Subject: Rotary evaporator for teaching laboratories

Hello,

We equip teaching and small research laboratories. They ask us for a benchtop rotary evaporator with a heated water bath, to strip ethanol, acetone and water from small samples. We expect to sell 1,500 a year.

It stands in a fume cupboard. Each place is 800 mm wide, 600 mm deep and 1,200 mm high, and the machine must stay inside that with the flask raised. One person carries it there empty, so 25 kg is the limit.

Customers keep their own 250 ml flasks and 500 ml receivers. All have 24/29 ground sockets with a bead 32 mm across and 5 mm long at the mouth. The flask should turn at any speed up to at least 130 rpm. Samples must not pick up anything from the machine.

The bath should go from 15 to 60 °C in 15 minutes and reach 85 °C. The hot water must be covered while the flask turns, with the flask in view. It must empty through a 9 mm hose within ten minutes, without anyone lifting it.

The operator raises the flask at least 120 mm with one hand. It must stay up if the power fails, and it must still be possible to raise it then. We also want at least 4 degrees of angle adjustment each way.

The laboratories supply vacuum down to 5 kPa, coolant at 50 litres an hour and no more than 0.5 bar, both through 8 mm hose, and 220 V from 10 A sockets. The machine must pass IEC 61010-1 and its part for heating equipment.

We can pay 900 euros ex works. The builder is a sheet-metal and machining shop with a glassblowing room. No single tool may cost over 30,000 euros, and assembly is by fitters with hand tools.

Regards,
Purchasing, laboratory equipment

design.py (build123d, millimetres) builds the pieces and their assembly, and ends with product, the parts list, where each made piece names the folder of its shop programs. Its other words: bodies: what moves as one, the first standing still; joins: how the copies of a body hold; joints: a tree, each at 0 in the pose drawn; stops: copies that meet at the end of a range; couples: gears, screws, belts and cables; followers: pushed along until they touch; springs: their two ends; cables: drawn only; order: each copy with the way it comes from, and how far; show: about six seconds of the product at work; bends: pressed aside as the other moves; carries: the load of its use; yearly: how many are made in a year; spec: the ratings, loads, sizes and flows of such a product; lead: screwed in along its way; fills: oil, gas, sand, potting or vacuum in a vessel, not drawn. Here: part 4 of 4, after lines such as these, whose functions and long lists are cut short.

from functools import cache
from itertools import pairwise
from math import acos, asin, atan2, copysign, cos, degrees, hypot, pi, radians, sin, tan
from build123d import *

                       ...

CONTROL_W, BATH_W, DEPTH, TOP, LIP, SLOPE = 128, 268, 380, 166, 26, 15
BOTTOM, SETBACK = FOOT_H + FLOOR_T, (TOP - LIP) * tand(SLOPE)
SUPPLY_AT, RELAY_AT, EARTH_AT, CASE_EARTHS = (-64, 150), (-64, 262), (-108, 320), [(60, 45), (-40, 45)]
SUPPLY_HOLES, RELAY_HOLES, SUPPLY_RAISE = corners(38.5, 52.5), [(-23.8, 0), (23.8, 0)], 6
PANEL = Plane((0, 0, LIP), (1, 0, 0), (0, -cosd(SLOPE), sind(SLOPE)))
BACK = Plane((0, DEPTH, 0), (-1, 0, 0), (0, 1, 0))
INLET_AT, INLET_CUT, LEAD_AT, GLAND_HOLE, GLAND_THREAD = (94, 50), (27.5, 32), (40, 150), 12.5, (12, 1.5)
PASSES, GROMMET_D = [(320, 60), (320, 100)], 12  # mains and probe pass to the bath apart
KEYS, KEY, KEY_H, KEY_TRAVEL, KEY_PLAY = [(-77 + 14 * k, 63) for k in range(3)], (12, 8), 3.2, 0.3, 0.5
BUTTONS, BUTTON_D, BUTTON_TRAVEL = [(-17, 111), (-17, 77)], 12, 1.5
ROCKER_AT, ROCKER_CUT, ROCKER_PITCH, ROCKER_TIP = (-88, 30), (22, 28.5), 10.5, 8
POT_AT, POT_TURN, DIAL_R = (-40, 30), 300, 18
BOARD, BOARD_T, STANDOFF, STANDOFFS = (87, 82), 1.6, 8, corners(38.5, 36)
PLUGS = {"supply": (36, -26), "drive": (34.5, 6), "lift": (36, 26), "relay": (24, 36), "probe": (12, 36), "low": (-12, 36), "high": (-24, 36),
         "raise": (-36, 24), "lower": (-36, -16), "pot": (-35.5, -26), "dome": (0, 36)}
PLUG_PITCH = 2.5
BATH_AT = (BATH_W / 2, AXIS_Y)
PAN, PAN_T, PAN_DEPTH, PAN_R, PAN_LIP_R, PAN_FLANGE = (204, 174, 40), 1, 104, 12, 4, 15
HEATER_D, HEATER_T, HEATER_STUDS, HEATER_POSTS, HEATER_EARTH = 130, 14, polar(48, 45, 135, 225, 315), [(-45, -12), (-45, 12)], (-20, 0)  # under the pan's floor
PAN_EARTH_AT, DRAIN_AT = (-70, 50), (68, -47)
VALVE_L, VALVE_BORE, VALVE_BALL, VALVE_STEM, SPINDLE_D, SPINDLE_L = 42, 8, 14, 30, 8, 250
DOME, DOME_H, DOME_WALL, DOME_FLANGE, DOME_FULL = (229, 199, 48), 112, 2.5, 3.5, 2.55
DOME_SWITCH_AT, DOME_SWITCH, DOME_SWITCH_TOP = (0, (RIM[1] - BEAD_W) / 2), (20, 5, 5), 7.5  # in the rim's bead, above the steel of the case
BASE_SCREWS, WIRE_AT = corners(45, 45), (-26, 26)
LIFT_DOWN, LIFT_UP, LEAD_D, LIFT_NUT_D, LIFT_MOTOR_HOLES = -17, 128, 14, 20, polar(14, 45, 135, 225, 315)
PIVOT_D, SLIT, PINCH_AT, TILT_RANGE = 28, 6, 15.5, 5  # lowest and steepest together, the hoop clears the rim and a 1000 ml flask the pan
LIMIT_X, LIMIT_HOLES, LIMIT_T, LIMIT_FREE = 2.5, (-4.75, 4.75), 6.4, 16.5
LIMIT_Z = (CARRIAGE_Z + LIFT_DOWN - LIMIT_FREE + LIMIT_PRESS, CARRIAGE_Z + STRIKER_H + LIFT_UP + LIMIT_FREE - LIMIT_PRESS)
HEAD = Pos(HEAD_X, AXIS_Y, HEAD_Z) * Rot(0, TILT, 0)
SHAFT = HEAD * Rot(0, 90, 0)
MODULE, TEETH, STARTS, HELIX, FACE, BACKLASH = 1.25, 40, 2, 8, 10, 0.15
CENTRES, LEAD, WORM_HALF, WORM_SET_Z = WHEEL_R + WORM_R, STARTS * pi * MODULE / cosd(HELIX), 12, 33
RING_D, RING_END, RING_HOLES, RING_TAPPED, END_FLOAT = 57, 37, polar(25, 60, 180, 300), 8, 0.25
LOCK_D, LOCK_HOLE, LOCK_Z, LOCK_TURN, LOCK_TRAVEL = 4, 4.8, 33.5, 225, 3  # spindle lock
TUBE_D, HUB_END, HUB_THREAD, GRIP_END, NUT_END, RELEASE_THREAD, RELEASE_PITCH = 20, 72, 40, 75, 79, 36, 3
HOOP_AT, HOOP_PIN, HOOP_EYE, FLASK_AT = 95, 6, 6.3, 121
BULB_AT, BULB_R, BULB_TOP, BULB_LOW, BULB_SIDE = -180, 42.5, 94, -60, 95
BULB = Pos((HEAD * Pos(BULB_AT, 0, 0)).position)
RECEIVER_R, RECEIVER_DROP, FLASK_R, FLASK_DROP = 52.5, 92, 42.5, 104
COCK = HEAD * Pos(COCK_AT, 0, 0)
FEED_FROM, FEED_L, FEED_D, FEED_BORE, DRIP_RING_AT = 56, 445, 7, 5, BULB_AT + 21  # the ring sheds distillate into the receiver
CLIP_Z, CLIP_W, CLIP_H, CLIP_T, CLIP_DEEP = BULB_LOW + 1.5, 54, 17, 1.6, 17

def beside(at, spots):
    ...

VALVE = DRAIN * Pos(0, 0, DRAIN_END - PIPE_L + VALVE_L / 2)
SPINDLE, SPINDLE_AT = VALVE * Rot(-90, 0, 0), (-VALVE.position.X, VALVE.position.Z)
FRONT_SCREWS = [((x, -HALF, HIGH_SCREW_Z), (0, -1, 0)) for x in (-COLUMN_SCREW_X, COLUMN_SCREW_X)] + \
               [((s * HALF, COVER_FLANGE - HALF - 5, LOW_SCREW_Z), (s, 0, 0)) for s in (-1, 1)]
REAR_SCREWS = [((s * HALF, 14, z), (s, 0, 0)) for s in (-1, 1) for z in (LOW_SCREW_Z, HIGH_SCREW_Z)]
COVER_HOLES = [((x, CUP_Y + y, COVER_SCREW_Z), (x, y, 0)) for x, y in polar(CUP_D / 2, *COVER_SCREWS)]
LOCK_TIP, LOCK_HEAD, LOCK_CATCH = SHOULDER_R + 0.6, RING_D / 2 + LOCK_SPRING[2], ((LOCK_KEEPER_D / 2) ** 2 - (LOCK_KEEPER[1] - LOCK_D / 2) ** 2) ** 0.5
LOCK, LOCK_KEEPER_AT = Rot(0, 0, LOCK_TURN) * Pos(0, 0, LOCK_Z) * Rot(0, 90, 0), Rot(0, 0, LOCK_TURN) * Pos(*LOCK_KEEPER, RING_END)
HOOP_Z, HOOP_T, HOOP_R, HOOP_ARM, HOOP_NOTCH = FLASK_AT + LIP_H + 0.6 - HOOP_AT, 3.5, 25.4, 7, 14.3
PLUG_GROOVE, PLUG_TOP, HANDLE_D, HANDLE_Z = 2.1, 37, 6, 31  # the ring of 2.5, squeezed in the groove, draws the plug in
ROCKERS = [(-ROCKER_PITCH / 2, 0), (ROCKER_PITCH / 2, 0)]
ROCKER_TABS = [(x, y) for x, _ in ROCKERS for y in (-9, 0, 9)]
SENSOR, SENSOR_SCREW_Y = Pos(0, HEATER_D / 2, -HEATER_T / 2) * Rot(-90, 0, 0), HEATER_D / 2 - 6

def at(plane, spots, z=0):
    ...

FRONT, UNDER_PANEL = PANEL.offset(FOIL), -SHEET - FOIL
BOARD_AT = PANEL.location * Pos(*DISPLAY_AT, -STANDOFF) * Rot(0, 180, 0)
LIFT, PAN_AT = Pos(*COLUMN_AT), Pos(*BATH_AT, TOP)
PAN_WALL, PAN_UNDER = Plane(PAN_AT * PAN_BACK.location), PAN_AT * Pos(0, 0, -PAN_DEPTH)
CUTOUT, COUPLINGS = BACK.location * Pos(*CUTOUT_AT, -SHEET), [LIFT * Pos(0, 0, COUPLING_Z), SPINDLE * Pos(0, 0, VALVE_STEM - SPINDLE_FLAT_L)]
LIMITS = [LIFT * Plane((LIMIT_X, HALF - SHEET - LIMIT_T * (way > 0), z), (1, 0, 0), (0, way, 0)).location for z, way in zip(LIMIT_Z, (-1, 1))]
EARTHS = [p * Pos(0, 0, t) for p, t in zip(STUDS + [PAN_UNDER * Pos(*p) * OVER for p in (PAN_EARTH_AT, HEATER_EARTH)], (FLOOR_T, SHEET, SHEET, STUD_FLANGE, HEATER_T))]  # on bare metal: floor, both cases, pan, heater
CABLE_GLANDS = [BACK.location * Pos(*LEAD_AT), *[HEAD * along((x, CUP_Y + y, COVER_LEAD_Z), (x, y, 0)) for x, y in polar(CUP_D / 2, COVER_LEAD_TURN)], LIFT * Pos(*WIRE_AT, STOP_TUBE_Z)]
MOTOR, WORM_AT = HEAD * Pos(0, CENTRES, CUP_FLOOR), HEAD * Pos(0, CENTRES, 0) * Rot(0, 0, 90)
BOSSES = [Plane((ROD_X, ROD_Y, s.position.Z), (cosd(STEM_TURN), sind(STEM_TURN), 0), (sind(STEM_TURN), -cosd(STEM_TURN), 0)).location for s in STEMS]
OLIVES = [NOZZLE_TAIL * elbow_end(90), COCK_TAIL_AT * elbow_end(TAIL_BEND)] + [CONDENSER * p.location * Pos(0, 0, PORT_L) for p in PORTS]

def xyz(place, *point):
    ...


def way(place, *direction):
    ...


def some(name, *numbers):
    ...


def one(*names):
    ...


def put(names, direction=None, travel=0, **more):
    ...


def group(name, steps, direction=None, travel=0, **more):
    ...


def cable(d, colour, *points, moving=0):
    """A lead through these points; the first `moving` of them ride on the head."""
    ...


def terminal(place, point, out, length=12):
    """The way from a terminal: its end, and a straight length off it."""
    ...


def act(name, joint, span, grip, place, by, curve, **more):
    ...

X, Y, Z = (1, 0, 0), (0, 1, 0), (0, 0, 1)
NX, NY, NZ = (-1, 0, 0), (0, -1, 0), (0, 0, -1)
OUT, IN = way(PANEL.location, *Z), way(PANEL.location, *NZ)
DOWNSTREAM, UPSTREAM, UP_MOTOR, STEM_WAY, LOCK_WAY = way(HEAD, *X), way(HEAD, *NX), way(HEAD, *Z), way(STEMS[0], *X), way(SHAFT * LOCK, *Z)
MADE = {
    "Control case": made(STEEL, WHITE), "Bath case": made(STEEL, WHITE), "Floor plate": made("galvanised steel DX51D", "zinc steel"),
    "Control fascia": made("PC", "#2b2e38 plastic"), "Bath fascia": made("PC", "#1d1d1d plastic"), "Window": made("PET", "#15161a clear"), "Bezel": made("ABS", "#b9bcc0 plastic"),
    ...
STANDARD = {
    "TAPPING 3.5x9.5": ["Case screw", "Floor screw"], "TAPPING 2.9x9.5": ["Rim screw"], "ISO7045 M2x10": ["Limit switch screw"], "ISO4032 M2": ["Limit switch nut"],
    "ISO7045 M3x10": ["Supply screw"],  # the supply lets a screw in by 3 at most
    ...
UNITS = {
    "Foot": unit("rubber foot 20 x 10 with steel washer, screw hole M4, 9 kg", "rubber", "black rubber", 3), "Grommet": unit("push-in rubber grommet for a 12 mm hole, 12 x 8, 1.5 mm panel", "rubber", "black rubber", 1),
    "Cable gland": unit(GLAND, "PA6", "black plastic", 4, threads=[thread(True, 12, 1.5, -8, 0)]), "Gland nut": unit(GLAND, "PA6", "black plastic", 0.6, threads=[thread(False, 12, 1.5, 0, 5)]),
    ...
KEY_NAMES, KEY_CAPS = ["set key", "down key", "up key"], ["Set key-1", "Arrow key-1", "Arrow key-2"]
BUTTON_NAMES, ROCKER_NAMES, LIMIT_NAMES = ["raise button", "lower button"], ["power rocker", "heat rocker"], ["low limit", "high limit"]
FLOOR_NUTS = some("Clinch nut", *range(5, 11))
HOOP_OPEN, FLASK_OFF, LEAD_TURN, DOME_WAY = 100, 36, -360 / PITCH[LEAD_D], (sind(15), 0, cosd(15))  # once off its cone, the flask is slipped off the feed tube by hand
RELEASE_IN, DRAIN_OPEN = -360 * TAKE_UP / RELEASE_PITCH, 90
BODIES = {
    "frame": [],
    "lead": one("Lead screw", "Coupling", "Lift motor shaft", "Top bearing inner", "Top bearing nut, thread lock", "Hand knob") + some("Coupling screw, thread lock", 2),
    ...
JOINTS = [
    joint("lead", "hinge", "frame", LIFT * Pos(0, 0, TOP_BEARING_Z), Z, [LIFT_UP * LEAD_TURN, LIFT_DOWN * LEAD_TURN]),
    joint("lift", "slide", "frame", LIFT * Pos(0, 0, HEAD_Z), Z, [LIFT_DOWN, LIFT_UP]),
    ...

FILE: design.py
JOINS = [
    *[[copy, host, how] for copies, host, how in (
        (some("Standoff", 4) + some("Clinch nut", 4) + ["Earth stud-2"], "Control case-1", "press"), (one("Earth stud") + FLOOR_NUTS, "Floor plate-1", "press"), (["Earth stud-3"], "Bath case-1", "press"),
        (one("Mains inlet", "Rocker switch"), "Control case-1", "snap"), (some("Grommet", 3), "Bath case-1", "snap"), (one("Drain knob"), "Drain spindle-1", "press"),
        (one("Pan", "Rim"), "Bath case-1", "glue"),  # bedded all round in silicone sealant, which keeps spills from the heater's terminals
        (one("Support rod"), "Rod socket-1", "glue"),  # retaining compound
        (one("Control fascia"), "Control case-1", "glue"), (one("Bath fascia", "Case gasket"), "Bath case-1", "glue"), (one("Window", "Bezel"), "Control fascia-1", "glue"),
        (some("Large display", 2) + one("Small display") + some("Tact switch", 3), "Control board-1", "solder"), (one("Speed knob"), "Pot shaft-1", "press"),
        (some("Heater stud", 4) + one("Weld stud", "Drain body"), "Pan-1", "weld"), (one("Stop tube"), "Column foot-1", "rests"), (one("Dome magnet"), "Dome-1", "press"), (one("Dome switch"), "Rim-1", "glue"),
        (some("Guide bush", 4) + one("Lift nut"), "Carriage-1", "press"), (one("Hand knob"), "Lead screw-1", "press"), (one("Top bearing outer"), "Column cap-1", "press"),
        (one("Keeper pin"), "Bearing ring-1", "press"), (one("Main seal", "Lip seal"), "Adapter-1", "press"), (one("Circlip"), "Hub-1", "snap"), (one("Drip ring"), "Feed tube-1", "press"),
        (one("Clamping sleeve"), "Vapour tube-1", "clamp"), (one("Clamp stem"), "Neck clip-1", "press"), (["Clamp stem-2"] + some("Band nut", 2), "Clamp band-1", "weld"), (one("Neck clip"), "Four-way bulb-1", "snap"),
        (one("Band liner"), "Clamp band-1", "glue"), (["Band liner-2"], "Clamp band-2", "glue"),
        (one("Condenser coil", "Condenser head") + some("Hose olive", 3, 4), "Condenser jacket-1", "weld"), (one("Drip tip"), "Condenser coil-1", "weld"),
        (one("Vacuum nozzle", "Hose olive"), "Nozzle elbow-1", "weld"), (["Cock body-1", "Hose olive-2"], "Cock elbow-1", "weld"), (one("Feed tube"), "Cock body-1", "press"),
        # tapers that wedge, are drawn tighter by the vacuum and come apart by hand
        (one("Adapter"), "Four-way bulb-1", "press"), (one("Condenser jacket", "Cock body"), "Four-way bulb-1", "rests"), (one("Vacuum nozzle"), "Condenser head-1", "rests"),
        (one("Cock handle"), "Cock plug-1", "press"), (one("Plug ring"), "Cock plug-1", "snap"), (one("Flask hoop"), "Release nut-1", "snap")) for copy in copies],
]
FROM_BELOW = [[0, -30, 0], [0, 0, -TOP]]
ORDER = [
    put("Control case-1"), put(some("Standoff", 4), OUT, 12), put(some("Clinch nut", 4), path=[[0, 0, -15], [0, -60, 0], [0, 0, -150]]), put("Control fascia-1", OUT, 10),
    put("Earth stud-2", Y, 15), put("Lock washer-2", path=FROM_BELOW), put("Earth nut-2", path=FROM_BELOW), put("Cable gland-1", Y, 12), put("Gland nut-1", path=FROM_BELOW),
    put("Mains inlet-1", Y, 40), put(["Rocker switch-1", *some("Rocker", 2)], OUT, 35),
    put(["Lift switch-1", "Lift button-1"], OUT, 30), put(["Lift switch-2", "Lift button-2"], OUT, 30), put(some("Lift switch nut", 2), IN, 25),
    put(one("Speed pot", "Pot shaft"), IN, 25), put("Pot nut-1", OUT, 25), put(one("Speed knob", "Knob cap"), OUT, 25),
    *group("board", [put("Control board-1"), put(["Large display-1", "Red digits-1"], OUT, 10), put(["Large display-2", "White digits-1"], OUT, 10), put(one("Small display", "Small digits"), OUT, 10),
                     *[put([f"Tact switch-{k}", f"Tact plunger-{k}"], OUT, 10) for k in (1, 2, 3)]], IN, 20),
    put(some("Board screw", 4), IN, 22), put(KEY_CAPS, OUT, 10), put("Window-1", OUT, 10), put("Bezel-1", OUT, 10),
    *group("bath", [
        put("Bath case-1"), put("Bath fascia-1", OUT, 10), put("Case gasket-1", NX, 10), put(some("Grommet", 2), X, 10), put(["Grommet-3", "Earth stud-3"], Y, 15),
        put("Lock washer-3", path=FROM_BELOW), put("Earth nut-3", path=FROM_BELOW),
        *group("pan", [put("Pan-1"), put("Drain body-1", NZ, 20), put(some("Heater stud", 4) + ["Weld stud-1"], NZ, 25), put(["Heater-1", "Lock washer-4"], NZ, 35),  # on heat-conducting paste
                       put(some("Heater washer", 4) + ["Lock washer-5"], NZ, 20), put(some("Heater nut", 4) + some("Earth nut", 4, 5), NZ, 20), put(one("Drain valve", "Drain valve ball"), X, 30)],
               path=[[0, 0, PAN_DEPTH + 0.5], [-28, 0, 0], [0, 0, 35]]),
        *group("rim", [put("Rim-1"), put("Dome switch-1", NZ, 12)], Z, 20), put(some("Rim screw", 4), NZ, 15),
        *group("probe", [put("Probe-1"), put("Probe seal-1", Y, 25)], path=[[0, -20, 0], [0, 0, 110]]), put("Probe nut-1", Y, 20),
        put(one("Thermal cut-out", "Reset button"), path=[[0, -36, 0], [0, 0, -TOP]]), put("Cut-out nut-1", Y, 15), put("Cut-out bulb-1", path=[[0, 70, 0], [0, 0, -50]]), put("Pocket screw-1", NZ, 45),
        put("Drain barb-1", X, 20), put("Coupling-2", path=[[0, 20, 0], [0, 0, -50]]), put("Drain spindle-1", Y, 240), put(some("Coupling screw, thread lock", 3, 4), NZ, 40), put("Drain knob-1", Y, 20)], X, 30),
    put(some("Case screw", 2), NX, 15),
    *group("column", [
        put("Column foot-1"), *group("lift drive", [put(one("Lift motor", "Lift motor shaft")), put("Coupling-1", Z, 25), put("Coupling screw, thread lock-1", X, 12)], NZ, 40),
        put(some("Lift motor screw, thread lock", 4), Z, 25), put(some("Guide rod", 2), Z, 15), put("Stop tube-1", Z, 290), put("Cable gland-3", Z, 15),
        *group("carriage", [put("Carriage-1"), put(some("Guide bush", 2), NZ, 25), put(some("Guide bush", 3, 4), Z, 25), put("Lift nut-1", NZ, 30), put("Lead screw-1", Z, 140)], Z, 290),
        put("Coupling screw, thread lock-2", X, 8), put("Stop collar-1", Z, 35), put("Column front-1", Z, 305), put("Column cap-1", Z, 45), put("Collar screw, thread lock-1", Y, 12),
        put(one("Top bearing inner", "Top bearing outer"), Z, 35), put("Top bearing nut, thread lock-1", Z, 25), put(some("Keeper screw, thread lock", 3), Z, 15), put("Hand knob-1", Z, 20),
        *group("column back", [put("Column-1"), *[put([f"Limit switch-{k}", f"Limit plunger-{k}"], NY, 12) for k in (1, 2)], put(some("Limit switch screw", 4), Y, 12), put(some("Limit switch nut", 4), NY, 5)], Y, 90),
        *[put(f"Column screw-{k}", side, 10) for k, (_, side) in enumerate(FRONT_SCREWS + REAR_SCREWS, 1)]], Z, 105),
    put(some("Column foot screw", 4), Z, 15),
    *group("floor", [put("Floor plate-1"), put(FLOOR_NUTS[:4], Z, 5), put(FLOOR_NUTS[4:], NZ, 5),
                     put("Earth stud-1", NZ, 15), put("Lock washer-1", Z, 15), put("Earth nut-1", Z, 15), put(some("Supply spacer", 4), Z, 10),
                     put("Power supply-1", Z, 10), put(some("Supply screw", 4), NZ, 15), put("Heater relay-1", Z, 10),
                     put(some("Relay screw", 2), Z, 25), put(some("Foot", 4), NZ, 10), put(some("Foot screw", 4), NZ, 15)], NZ, 40),
    put(some("Floor screw", 8), NZ, 15),
    *group("head", [
        put("Gear housing-1"), put("Worm wheel-1", UP_MOTOR, 105),
        *group("hub", [put("Hub-1"), *group("ring", [put("Bearing ring-1"), put("Lock spring-1", LOCK_WAY, 10), put("Lock pin-1", LOCK_WAY, 25), put("Keeper pin-1", DOWNSTREAM, 12)], UPSTREAM, 65),
                       put(["Hub bearing inner-2", "Hub bearing outer-2"], UPSTREAM, 50), put("Parallel key-1", way(SHAFT, *X), 8)], DOWNSTREAM, 60),
        put(some("Bearing ring screw, thread lock", 3), DOWNSTREAM, 15), put(["Hub bearing inner-1", "Hub bearing outer-1"], UPSTREAM, 25), put("Circlip-1", UPSTREAM, 15), put("Seal sleeve-1", UPSTREAM, 15),
        put(some("Sleeve screw, thread lock", 3), UPSTREAM, 15),
        *group("drive", [put(one("Drive motor", "Drive motor shaft")), put("Worm-1", way(HEAD, *NZ), 25), put("Worm set screw, thread lock-1", Y, 12)], UP_MOTOR, 90, lead=LEAD, at=xyz(WORM_AT)),
        put(some("Drive motor screw, thread lock", 4), UP_MOTOR, 15), *group("cover", [put("Motor cover-1"), put("Cable gland-2", way(CABLE_GLANDS[1], *Z), 12), put("Gland nut-2", path=[way(CABLE_GLANDS[1], 0, 0, -12), way(HEAD, 0, 0, -75)])], UP_MOTOR, 95),
        *[put(f"Cover screw-{k}", way(HEAD, *Vector(side).normalized()), 10) for k, (_, side) in enumerate(COVER_HOLES, 1)],
        put("Rod bracket-1", Y, 40), put("Pivot-1", Y, 30), put(some("Pivot screw", 4), Y, 25), put("Rod socket-1", NY, 15), put(one("Rod socket screw", "Rod thumb screw"), Y, 20),
        *group("vapour duct", [put("Vapour tube-1"), put("Clamping nut-1", UPSTREAM, 195), put("Clamping sleeve-1", UPSTREAM, 170)], DOWNSTREAM, 170), put("Release nut-1", DOWNSTREAM, 75)], NY, 40),
    put("Tilt screw-1", X, 90),
    *group("adapter", [put("Adapter-1"), put("Main seal-1", DOWNSTREAM, 20), put("Lip seal-1", DOWNSTREAM, 12)], UPSTREAM, 30), put("Union nut-1", UPSTREAM, 60), put("Four-way bulb-1", UPSTREAM, 40),
    *group("condenser", [put("Condenser jacket-1"), *group("coil", [put("Condenser coil-1"), put("Drip tip-1", NZ, 10)], path=[[0, -3, 0], [0, 0, 300]]),
                         put("Condenser head-1", Z, 20), put(some("Hose olive", 3, 4), Y, 10)], Z, 40),
    *group("nozzle", [put("Vacuum nozzle-1"), put("Nozzle elbow-1", Z, 10), put("Hose olive-1", NX, 10)], Z, 35),
    *group("neck clamp", [put("Neck clip-1"), put("Clamp stem-1", STEM_WAY, 20), put("Bosshead-1", STEM_WAY, 45)], STEM_WAY, 40),
    *group("ring clamp", [put("Clamp band-1"), put("Clamp stem-2", STEM_WAY, 10), put(some("Band nut", 2), Y, 10), put("Band liner-1", NY, 20), put("Bosshead-2", STEM_WAY, 70)], Y, 50),
    *group("front band", [put("Clamp band-2"), put("Band liner-2", Y, 20)], NY, 50), put(one("Band thumb screw", "Band screw"), NY, 15), put("Support rod-1", Z, 350),
    put(some("Thumb screw", 1, 3), way(BOSSES[0], *Z), 15), put(some("Thumb screw", 2, 4), way(BOSSES[0], *NZ), 15),
    put("Evaporating flask-1", path=[way(HEAD, 32, 0, 0), way(HEAD, 0, 0, 130)]), put("Wave washer-1", NY, 12), put("Wave washer-2", Y, 12), put("Flask hoop-1", UP_MOTOR, 50),
    *group("cock", [put("Cock body-1"), put("Cock elbow-1", UPSTREAM, 10), put("Hose olive-2", way(OLIVES[1], *Z), 10),
                    *group("plug", [put("Cock plug-1"), put("Cock handle-1", UPSTREAM, 30)], UP_MOTOR, 45), put("Plug ring-1", way(HEAD, *NZ), 10), put("Feed tube-1", DOWNSTREAM, 15),
                    put("Drip ring-1", DOWNSTREAM, FEED_L)], UPSTREAM, FEED_L + 45),
    put("Receiver-1", NZ, 35), put("Joint clip-1", NY, 35),
    *group("dome", [put("Dome-1"), put("Dome magnet-1", NZ, 10), put("Dome knob-1", Z, 10), put("Dome screw-1", NZ, 20)], DOME_WAY, 150),
]

# Wiring: live runs from the fused inlet through the power rocker to the supply, and on through the heat rocker, relay and cut-out to the heater
INLET, SUPPLY, RELAY, ROCKER = BACK.location * Pos(*INLET_AT), Pos(*SUPPLY_AT, BOTTOM + SUPPLY_RAISE), Pos(*RELAY_AT, BOTTOM), FRONT.location * Pos(*ROCKER_AT)
LIVE, NEUTRAL, EARTH = (terminal(INLET, (*p, -32), NZ) for p in ((7, 0), (-7, 0), (0, 9)))
SUPPLY_L, SUPPLY_N, SUPPLY_E, SUPPLY_MINUS, SUPPLY_PLUS = (terminal(SUPPLY, (x, 56, 16), Z, 24) for x in (-32, -22, -12, 16, 30))
POWER_IN, POWER_OUT, POWER_LAMP, HEAT_IN, HEAT_OUT, HEAT_LAMP = (terminal(ROCKER, (*p, -26), NZ) for p in ROCKER_TABS)
RELAY_IN, RELAY_OUT = (terminal(RELAY, (x, 14, 23), Z) for x in (-14, 14))
CUTOUT_OUT, CUTOUT_IN = (terminal(CUTOUT, (x, 0, -37), NZ, 10) for x in (-11, 11))
HEATER_N, HEATER_LIVE = (terminal(PAN_UNDER, (*p, -HEATER_T - 14), NZ, 8) for p in HEATER_POSTS)  # silicone leads
FLOOR_STUD, CASE_STUD, BATH_STUD, PAN_STUD, HEATER_STUD = (terminal(p, (0, 0, 5), Z, 15) for p in EARTHS)
TO_BATH = [[(x, y, z) for x in (-14, 14)] for y, z in beside(PASSES[0], polar(2, 0, 120, 240)) + PASSES[1:]]
TO_COLUMN = [xyz(LIFT, *WIRE_AT, z) for z in (TOP - 25, TOP - 5, TOP + 42)]
TO_HEAD = [xyz(CABLE_GLANDS[0], 0, 0, z) for z in (-50, -10, 30)] + [(-50, DEPTH + 70, 180), (-65, DEPTH + 95, 250), (-70, DEPTH + 80, 330), (-55, DEPTH + 30, 380)]  # a loop for the lift's stroke
DRIP_LOOP = (-34, 305, 26)
MAINS = [
    ("brown", LIVE, [(-112, 220, 62), (-110, 80, 58)], POWER_IN), ("brown", POWER_OUT, [(-100, 120, 66)], SUPPLY_L), ("brown", POWER_OUT, [], HEAT_IN),
    ("brown", HEAT_OUT, [(-76, 120, 62), (-76, 240, 62)], RELAY_IN), ("brown", RELAY_OUT, [DRIP_LOOP, *TO_BATH[0], (100, 315, 68)], CUTOUT_IN), ("brown", CUTOUT_OUT, [(140, 290, 35), (95, 215, 23)], HEATER_LIVE),
    ("blue", NEUTRAL, [(-88, 270, 62)], SUPPLY_N), ("blue", NEUTRAL, [(-50, 328, 52), *TO_BATH[1], (40, 270, 32), (60, 170, 23)], HEATER_N),
    ("blue", SUPPLY_N, [(-92, 120, 74)], POWER_LAMP), ("blue", POWER_LAMP, [], HEAT_LAMP),
    ("green", EARTH, [], CASE_STUD), ("green", CASE_STUD, [], FLOOR_STUD), ("green", FLOOR_STUD, [(-102, 260, 50)], SUPPLY_E),
    ("green", CASE_STUD, [(-40, 325, 48), *TO_BATH[2]], BATH_STUD), ("green", BATH_STUD, [(60, 280, 34)], PAN_STUD), ("green", BATH_STUD, [(95, 280, 28), (114, 200, 25)], HEATER_STUD),
]
LOW_VOLTAGE = {  # plug: the way there, and the terminals
    "supply": ([(-70, 130, 80)], [SUPPLY_PLUS, SUPPLY_MINUS]),
    "relay": ([(-60, 200, 90)], [terminal(RELAY, (x, -14, 23), Z) for x in (-14, 14)]),
    "lift": ([(-90, 260, 90)], [terminal(LIFT, (x, 0, TOP - 96), NZ, 8) for x in (-13, 13)]),
    "probe": ([(-24, 270, 100), *TO_BATH[3]], [terminal(PAN_WALL.location, (x, 0, 16), Z, 25) for x in (1, -1)]),
    "dome": ([(-30, 316, 97), *[(x, y, z - 2.5) for x, y, z in TO_BATH[3]], (40, 320, 97.5), (BATH_AT[0], 273, 140)],
             [terminal(PAN_AT * Pos(*DOME_SWITCH_AT), (x, 0, DOME_SWITCH_TOP - DOME_SWITCH[2]), NZ) for x in (1, -1)]),
    "pot": ([], [terminal(FRONT.location * Pos(*POT_AT, UNDER_PANEL), (x, -16, -2.5), NZ, 20) for x in (-5, 0, 5)]),
    **{name: ([], [terminal(p, (x, 0, -23), NZ, 10) for x in (-2.5, 2.5)]) for name, p in zip(("raise", "lower"), at(FRONT, BUTTONS))},
    **{name: ([(-95, 300, 125), *TO_COLUMN, *[xyz(LIFT, x, 33, z) for x, z in run]], [terminal(p, (x, -9.3, LIMIT_T / 2), NY, 6) for x in (-8, 8)])  # up the back wall, clear of the carriage
       for name, p, run in zip(("low", "high"), LIMITS, ([(-14, TOP + 42)], [(-24, TOP + 70), (-22, LIMIT_Z[1]), (-14, LIMIT_Z[1] + 20)]))},
}
CABLES = [cable(2.4, colour, *start, *via, *end[::-1]) for colour, start, via, end in MAINS]
CABLES += [cable(1.3, "grey" if k else "red", *terminal(BOARD_AT * Pos(*PLUGS[name]), (PLUG_PITCH * (k - (len(ends) - 1) / 2), 0, BOARD_T), Z, 18), *[Vector(p) + (0, 1.3 * k, 0) for p in via], *end[::-1])
           for name, (via, ends) in LOW_VOLTAGE.items() for k, end in enumerate(ends)]
CABLES += [cable(6, "black", *terminal(MOTOR, (0, 15, 95), Y, 8), *[xyz(CABLE_GLANDS[1], 0, 0, z) for z in (-10, 30)], (0, DEPTH - 25, 385),
                 *TO_HEAD[::-1], (-70, 150, 130), *terminal(BOARD_AT * Pos(*PLUGS["drive"]), (0, 0, BOARD_T), Z, 20)[::-1], moving=5)]  # four cores: motor and pulse output
CABLES += [{**cable(1.2, "", *terminal(PAN_UNDER * SENSOR, (0, 0, 0), Z, 25), (160, 300, 45), *terminal(CUTOUT, (0, -15, -14), NY)[::-1]), "finish": "stainless steel"}]  # the cut-out's capillary

CHARGE = 30  # newtons: glass and liquid
SPEC = {
    "volts": 220, "watts": 1100, "rpm": 150, "grams": 22000, "range_c": [5, 99], "hot": {"Heater-1": 140},  # from the coolant to the hottest bath; the bath only heats
    "mates": [["Vapour tube-1", "NS 24/29 cone"], ["Evaporating flask-1", "NS 24/29 socket"], ["Receiver-1", "NS 24/29 socket"], ["Condenser jacket-1", "NS 29/32 cone"], ["Cock body-1", "NS 19/26 cone"]],
    "wetted": one("Evaporating flask", "Vapour tube", "Main seal", "Adapter", "Four-way bulb", "Condenser jacket", "Condenser coil", "Drip tip", "Condenser head", "Vacuum nozzle", "Nozzle elbow",
                  "Receiver", "Cock elbow", "Cock body", "Cock plug", "Feed tube", "Drip ring") + some("Hose olive", 2),
    "meets": ["water", "ethanol", "acetone"],

    "flows": [{"of": "water", "bar": 1, "in": xyz(OLIVES[2], 0, 0, 15), "out": xyz(OLIVES[3], 0, 0, 15), "bore": 4.5},
              {"of": "ethanol", "bar": 1, "in": xyz(OLIVES[1], 0, 0, 15), "out": xyz(COCK, FEED_FROM + FEED_L - 5, 0, 0), "open": {"cock": 90}, "shut": {"cock": 0}, "bore": 3},
              {"of": "air", "bar": 1, "in": xyz(HEAD, FLASK_AT + FLASK_DROP + 20, 0, 0), "out": xyz(OLIVES[0], 0, 0, 15), "bore": 4.5},
              {"of": "water", "bar": 0.01, "in": xyz(PAN_UNDER, *DRAIN_AT, 0.5), "out": xyz(VALVE, 0, 0, VALVE_L / 2 + 25), "open": {"drain": DRAIN_OPEN}, "shut": {"drain": 0}, "bore": 4}],
    "work": [{"drive": "lead", "by": "motor", "out": "lift", "travel": LIFT_UP - LIFT_DOWN, "newtons": 100, "rated": 600}],
    "acts": [
        act("switch on", "power rocker", (0, 2 * ROCKER_TIP), "Rocker-1", xyz(ROCKER, ROCKERS[0][0], 9, 6), ["bought switch"], [[0, 1], [6, 5], [9, -1], [16, 0]]),
        act("key press", "up key", (0, KEY_TRAVEL), "Arrow key-2", xyz(PANEL.location, *KEYS[2], KEY_H), ["bought switch"], [[0, 0.5], [0.15, 2.5], [0.25, 1.3], [0.3, 3]]),
        act("lift the dome off", "dome", (0, 150), "Dome knob-1", xyz(PAN_AT, 0, 0, DOME_H + 20), ["weight"], [[0, 1.9], [150, 1.9]]),
        act("press to raise the head", "raise button", (0, BUTTON_TRAVEL), "Lift button-1", xyz(FRONT.location, *BUTTONS[0], 3), ["bought switch"], [[0, 1.5], [1.2, 3], [1.5, 4]]),
        act("swing the hoop open", "hoop", (0, HOOP_OPEN), "Flask hoop-1", xyz(SHAFT, -HOOP_R + 2, 0, HOOP_AT + HOOP_Z + 2), ["Wave washer-1", "Wave washer-2", ["Wave washer-1", "Flask hoop-1"]], [[0, 1.2], [5, 1], [HOOP_OPEN, 1]]),
        act("ground joint", "flask", (FLASK_OFF, 0), "Evaporating flask-1", xyz(HEAD, FLASK_AT + FLASK_DROP, 0, 0), [["Evaporating flask-1", "Vapour tube-1"]], [[FLASK_OFF, 1], [1, 2], [0, 15]]),
        act("set the speed", "speed", (0, POT_TURN), "Speed knob-1", xyz(FRONT.location, *POT_AT, 12), ["grease"], [[0, 15], [POT_TURN, 15]]),
        act("open the feed cock", "cock", (0, 90), "Cock handle-1", xyz(COCK, 0, 0, HANDLE_Z), [["Plug ring-1", "Cock body-1"]], [[0, 120], [5, 80], [90, 80]], hold="Cock body-1"),
        act("push the flask off its cone", "release", (0, 180), "Release nut-1", xyz(SHAFT, 0, 0, NUT_END + 8), ["the stuck ground joint"], [[0, 20], [120, 20], [140, 200], [180, 20]], hold="Clamping nut-1"),
        act("spring clamp", "clip", (0, 30), "Joint clip-1", xyz(BULB, 0, -CLIP_DEEP, CLIP_Z), [["Joint clip-1", "Receiver-1"]], [[0, 0], [3, 15], [6, -3], [30, 0]], hold="Receiver-1"),
        act("ground joint", "receiver", (0, 32), "Receiver-1", xyz(BULB, 0, 0, BULB_LOW - 20), [["Receiver-1", "Four-way bulb-1"]], [[0, 10], [1, -1.5], [32, -1.5]]),
        act("open the drain", "drain", (0, DRAIN_OPEN), "Drain knob-1", xyz(SPINDLE, 0, 0, VALVE_STEM + SPINDLE_L), ["bought valve"], [[0, 350], [10, 250], [DRAIN_OPEN, 250]]),
    ],
}

product = {
    "name": "Benchtop rotary evaporator with heating bath", "yearly": 1500,
    "pieces": {**{name: {"folder": name.lower().replace(" ", "_").replace("-", "_"), **words} for name, words in MADE.items()},
               **{name: {"bought": standard} for standard, names in STANDARD.items() for name in names}, **UNITS},
    "bodies": BODIES, "joins": JOINS, "joints": JOINTS, "order": ORDER, "cables": CABLES, "spec": SPEC,
    "carries": [{"on": ["Vapour tube-1"], "newtons": CHARGE}], "fills": [{"in": "Pan-1", "of": "water", "litres": 3}],  # the lowered flask is then a third to a half under water
    "stops": [{"joint": "lift", "at": LIFT_DOWN, "between": ["Carriage-1", "Stop tube-1"]}, {"joint": "lift", "at": LIFT_UP, "between": ["Carriage-1", "Stop collar-1"]},
              *[{"joint": "tilt", "at": side * TILT_RANGE, "between": ["Pivot-1", "Tilt screw-1"]} for side in (-1, 1)],
              *[{"joint": "spindle lock", "at": end, "between": ["Lock pin-1", "Keeper pin-1"]} for end in (0, LOCK_TRAVEL)],
              {"joint": "release", "at": RELEASE_IN, "between": ["Release nut-1", "Clamping nut-1"]}],
    "couples": [{"follows": "spin", "drive": "worm", "ratio": -STARTS / TEETH, "between": ["Worm wheel-1", "Worm-1"]},
                {"follows": "lift", "drive": "lead", "ratio": 1 / LEAD_TURN, "between": ["Lift nut-1", "Lead screw-1"]}],
    "springs": [{"copy": "Lock spring-1", "from": ["tilt", xyz(SHAFT * LOCK, 0, 0, RING_D / 2)], "to": ["spindle lock", xyz(SHAFT * LOCK, 0, 0, LOCK_HEAD)]}],
    "followers": [{"joint": name, "between": [f"Limit plunger-{k}", "Carriage-1"], "toward": -1} for k, name in enumerate(LIMIT_NAMES, 1)],
    "bends": [["Main seal-1", "Vapour tube-1"]],
    "show": [{"light": True, "seconds": 0.4}, {"move": {"dome": 75, "lead": 60 * LEAD_TURN}, "seconds": 1.3}, {"move": {"dome": 0, "lead": 0}, "seconds": 1.1},
             {"move": {"lead": LIFT_DOWN * LEAD_TURN}, "seconds": 0.4}, {"move": {"cock": 90}, "seconds": 0.4}, {"move": {"worm": -360 * TEETH / STARTS}, "seconds": 1.8, "steady": True}],
}
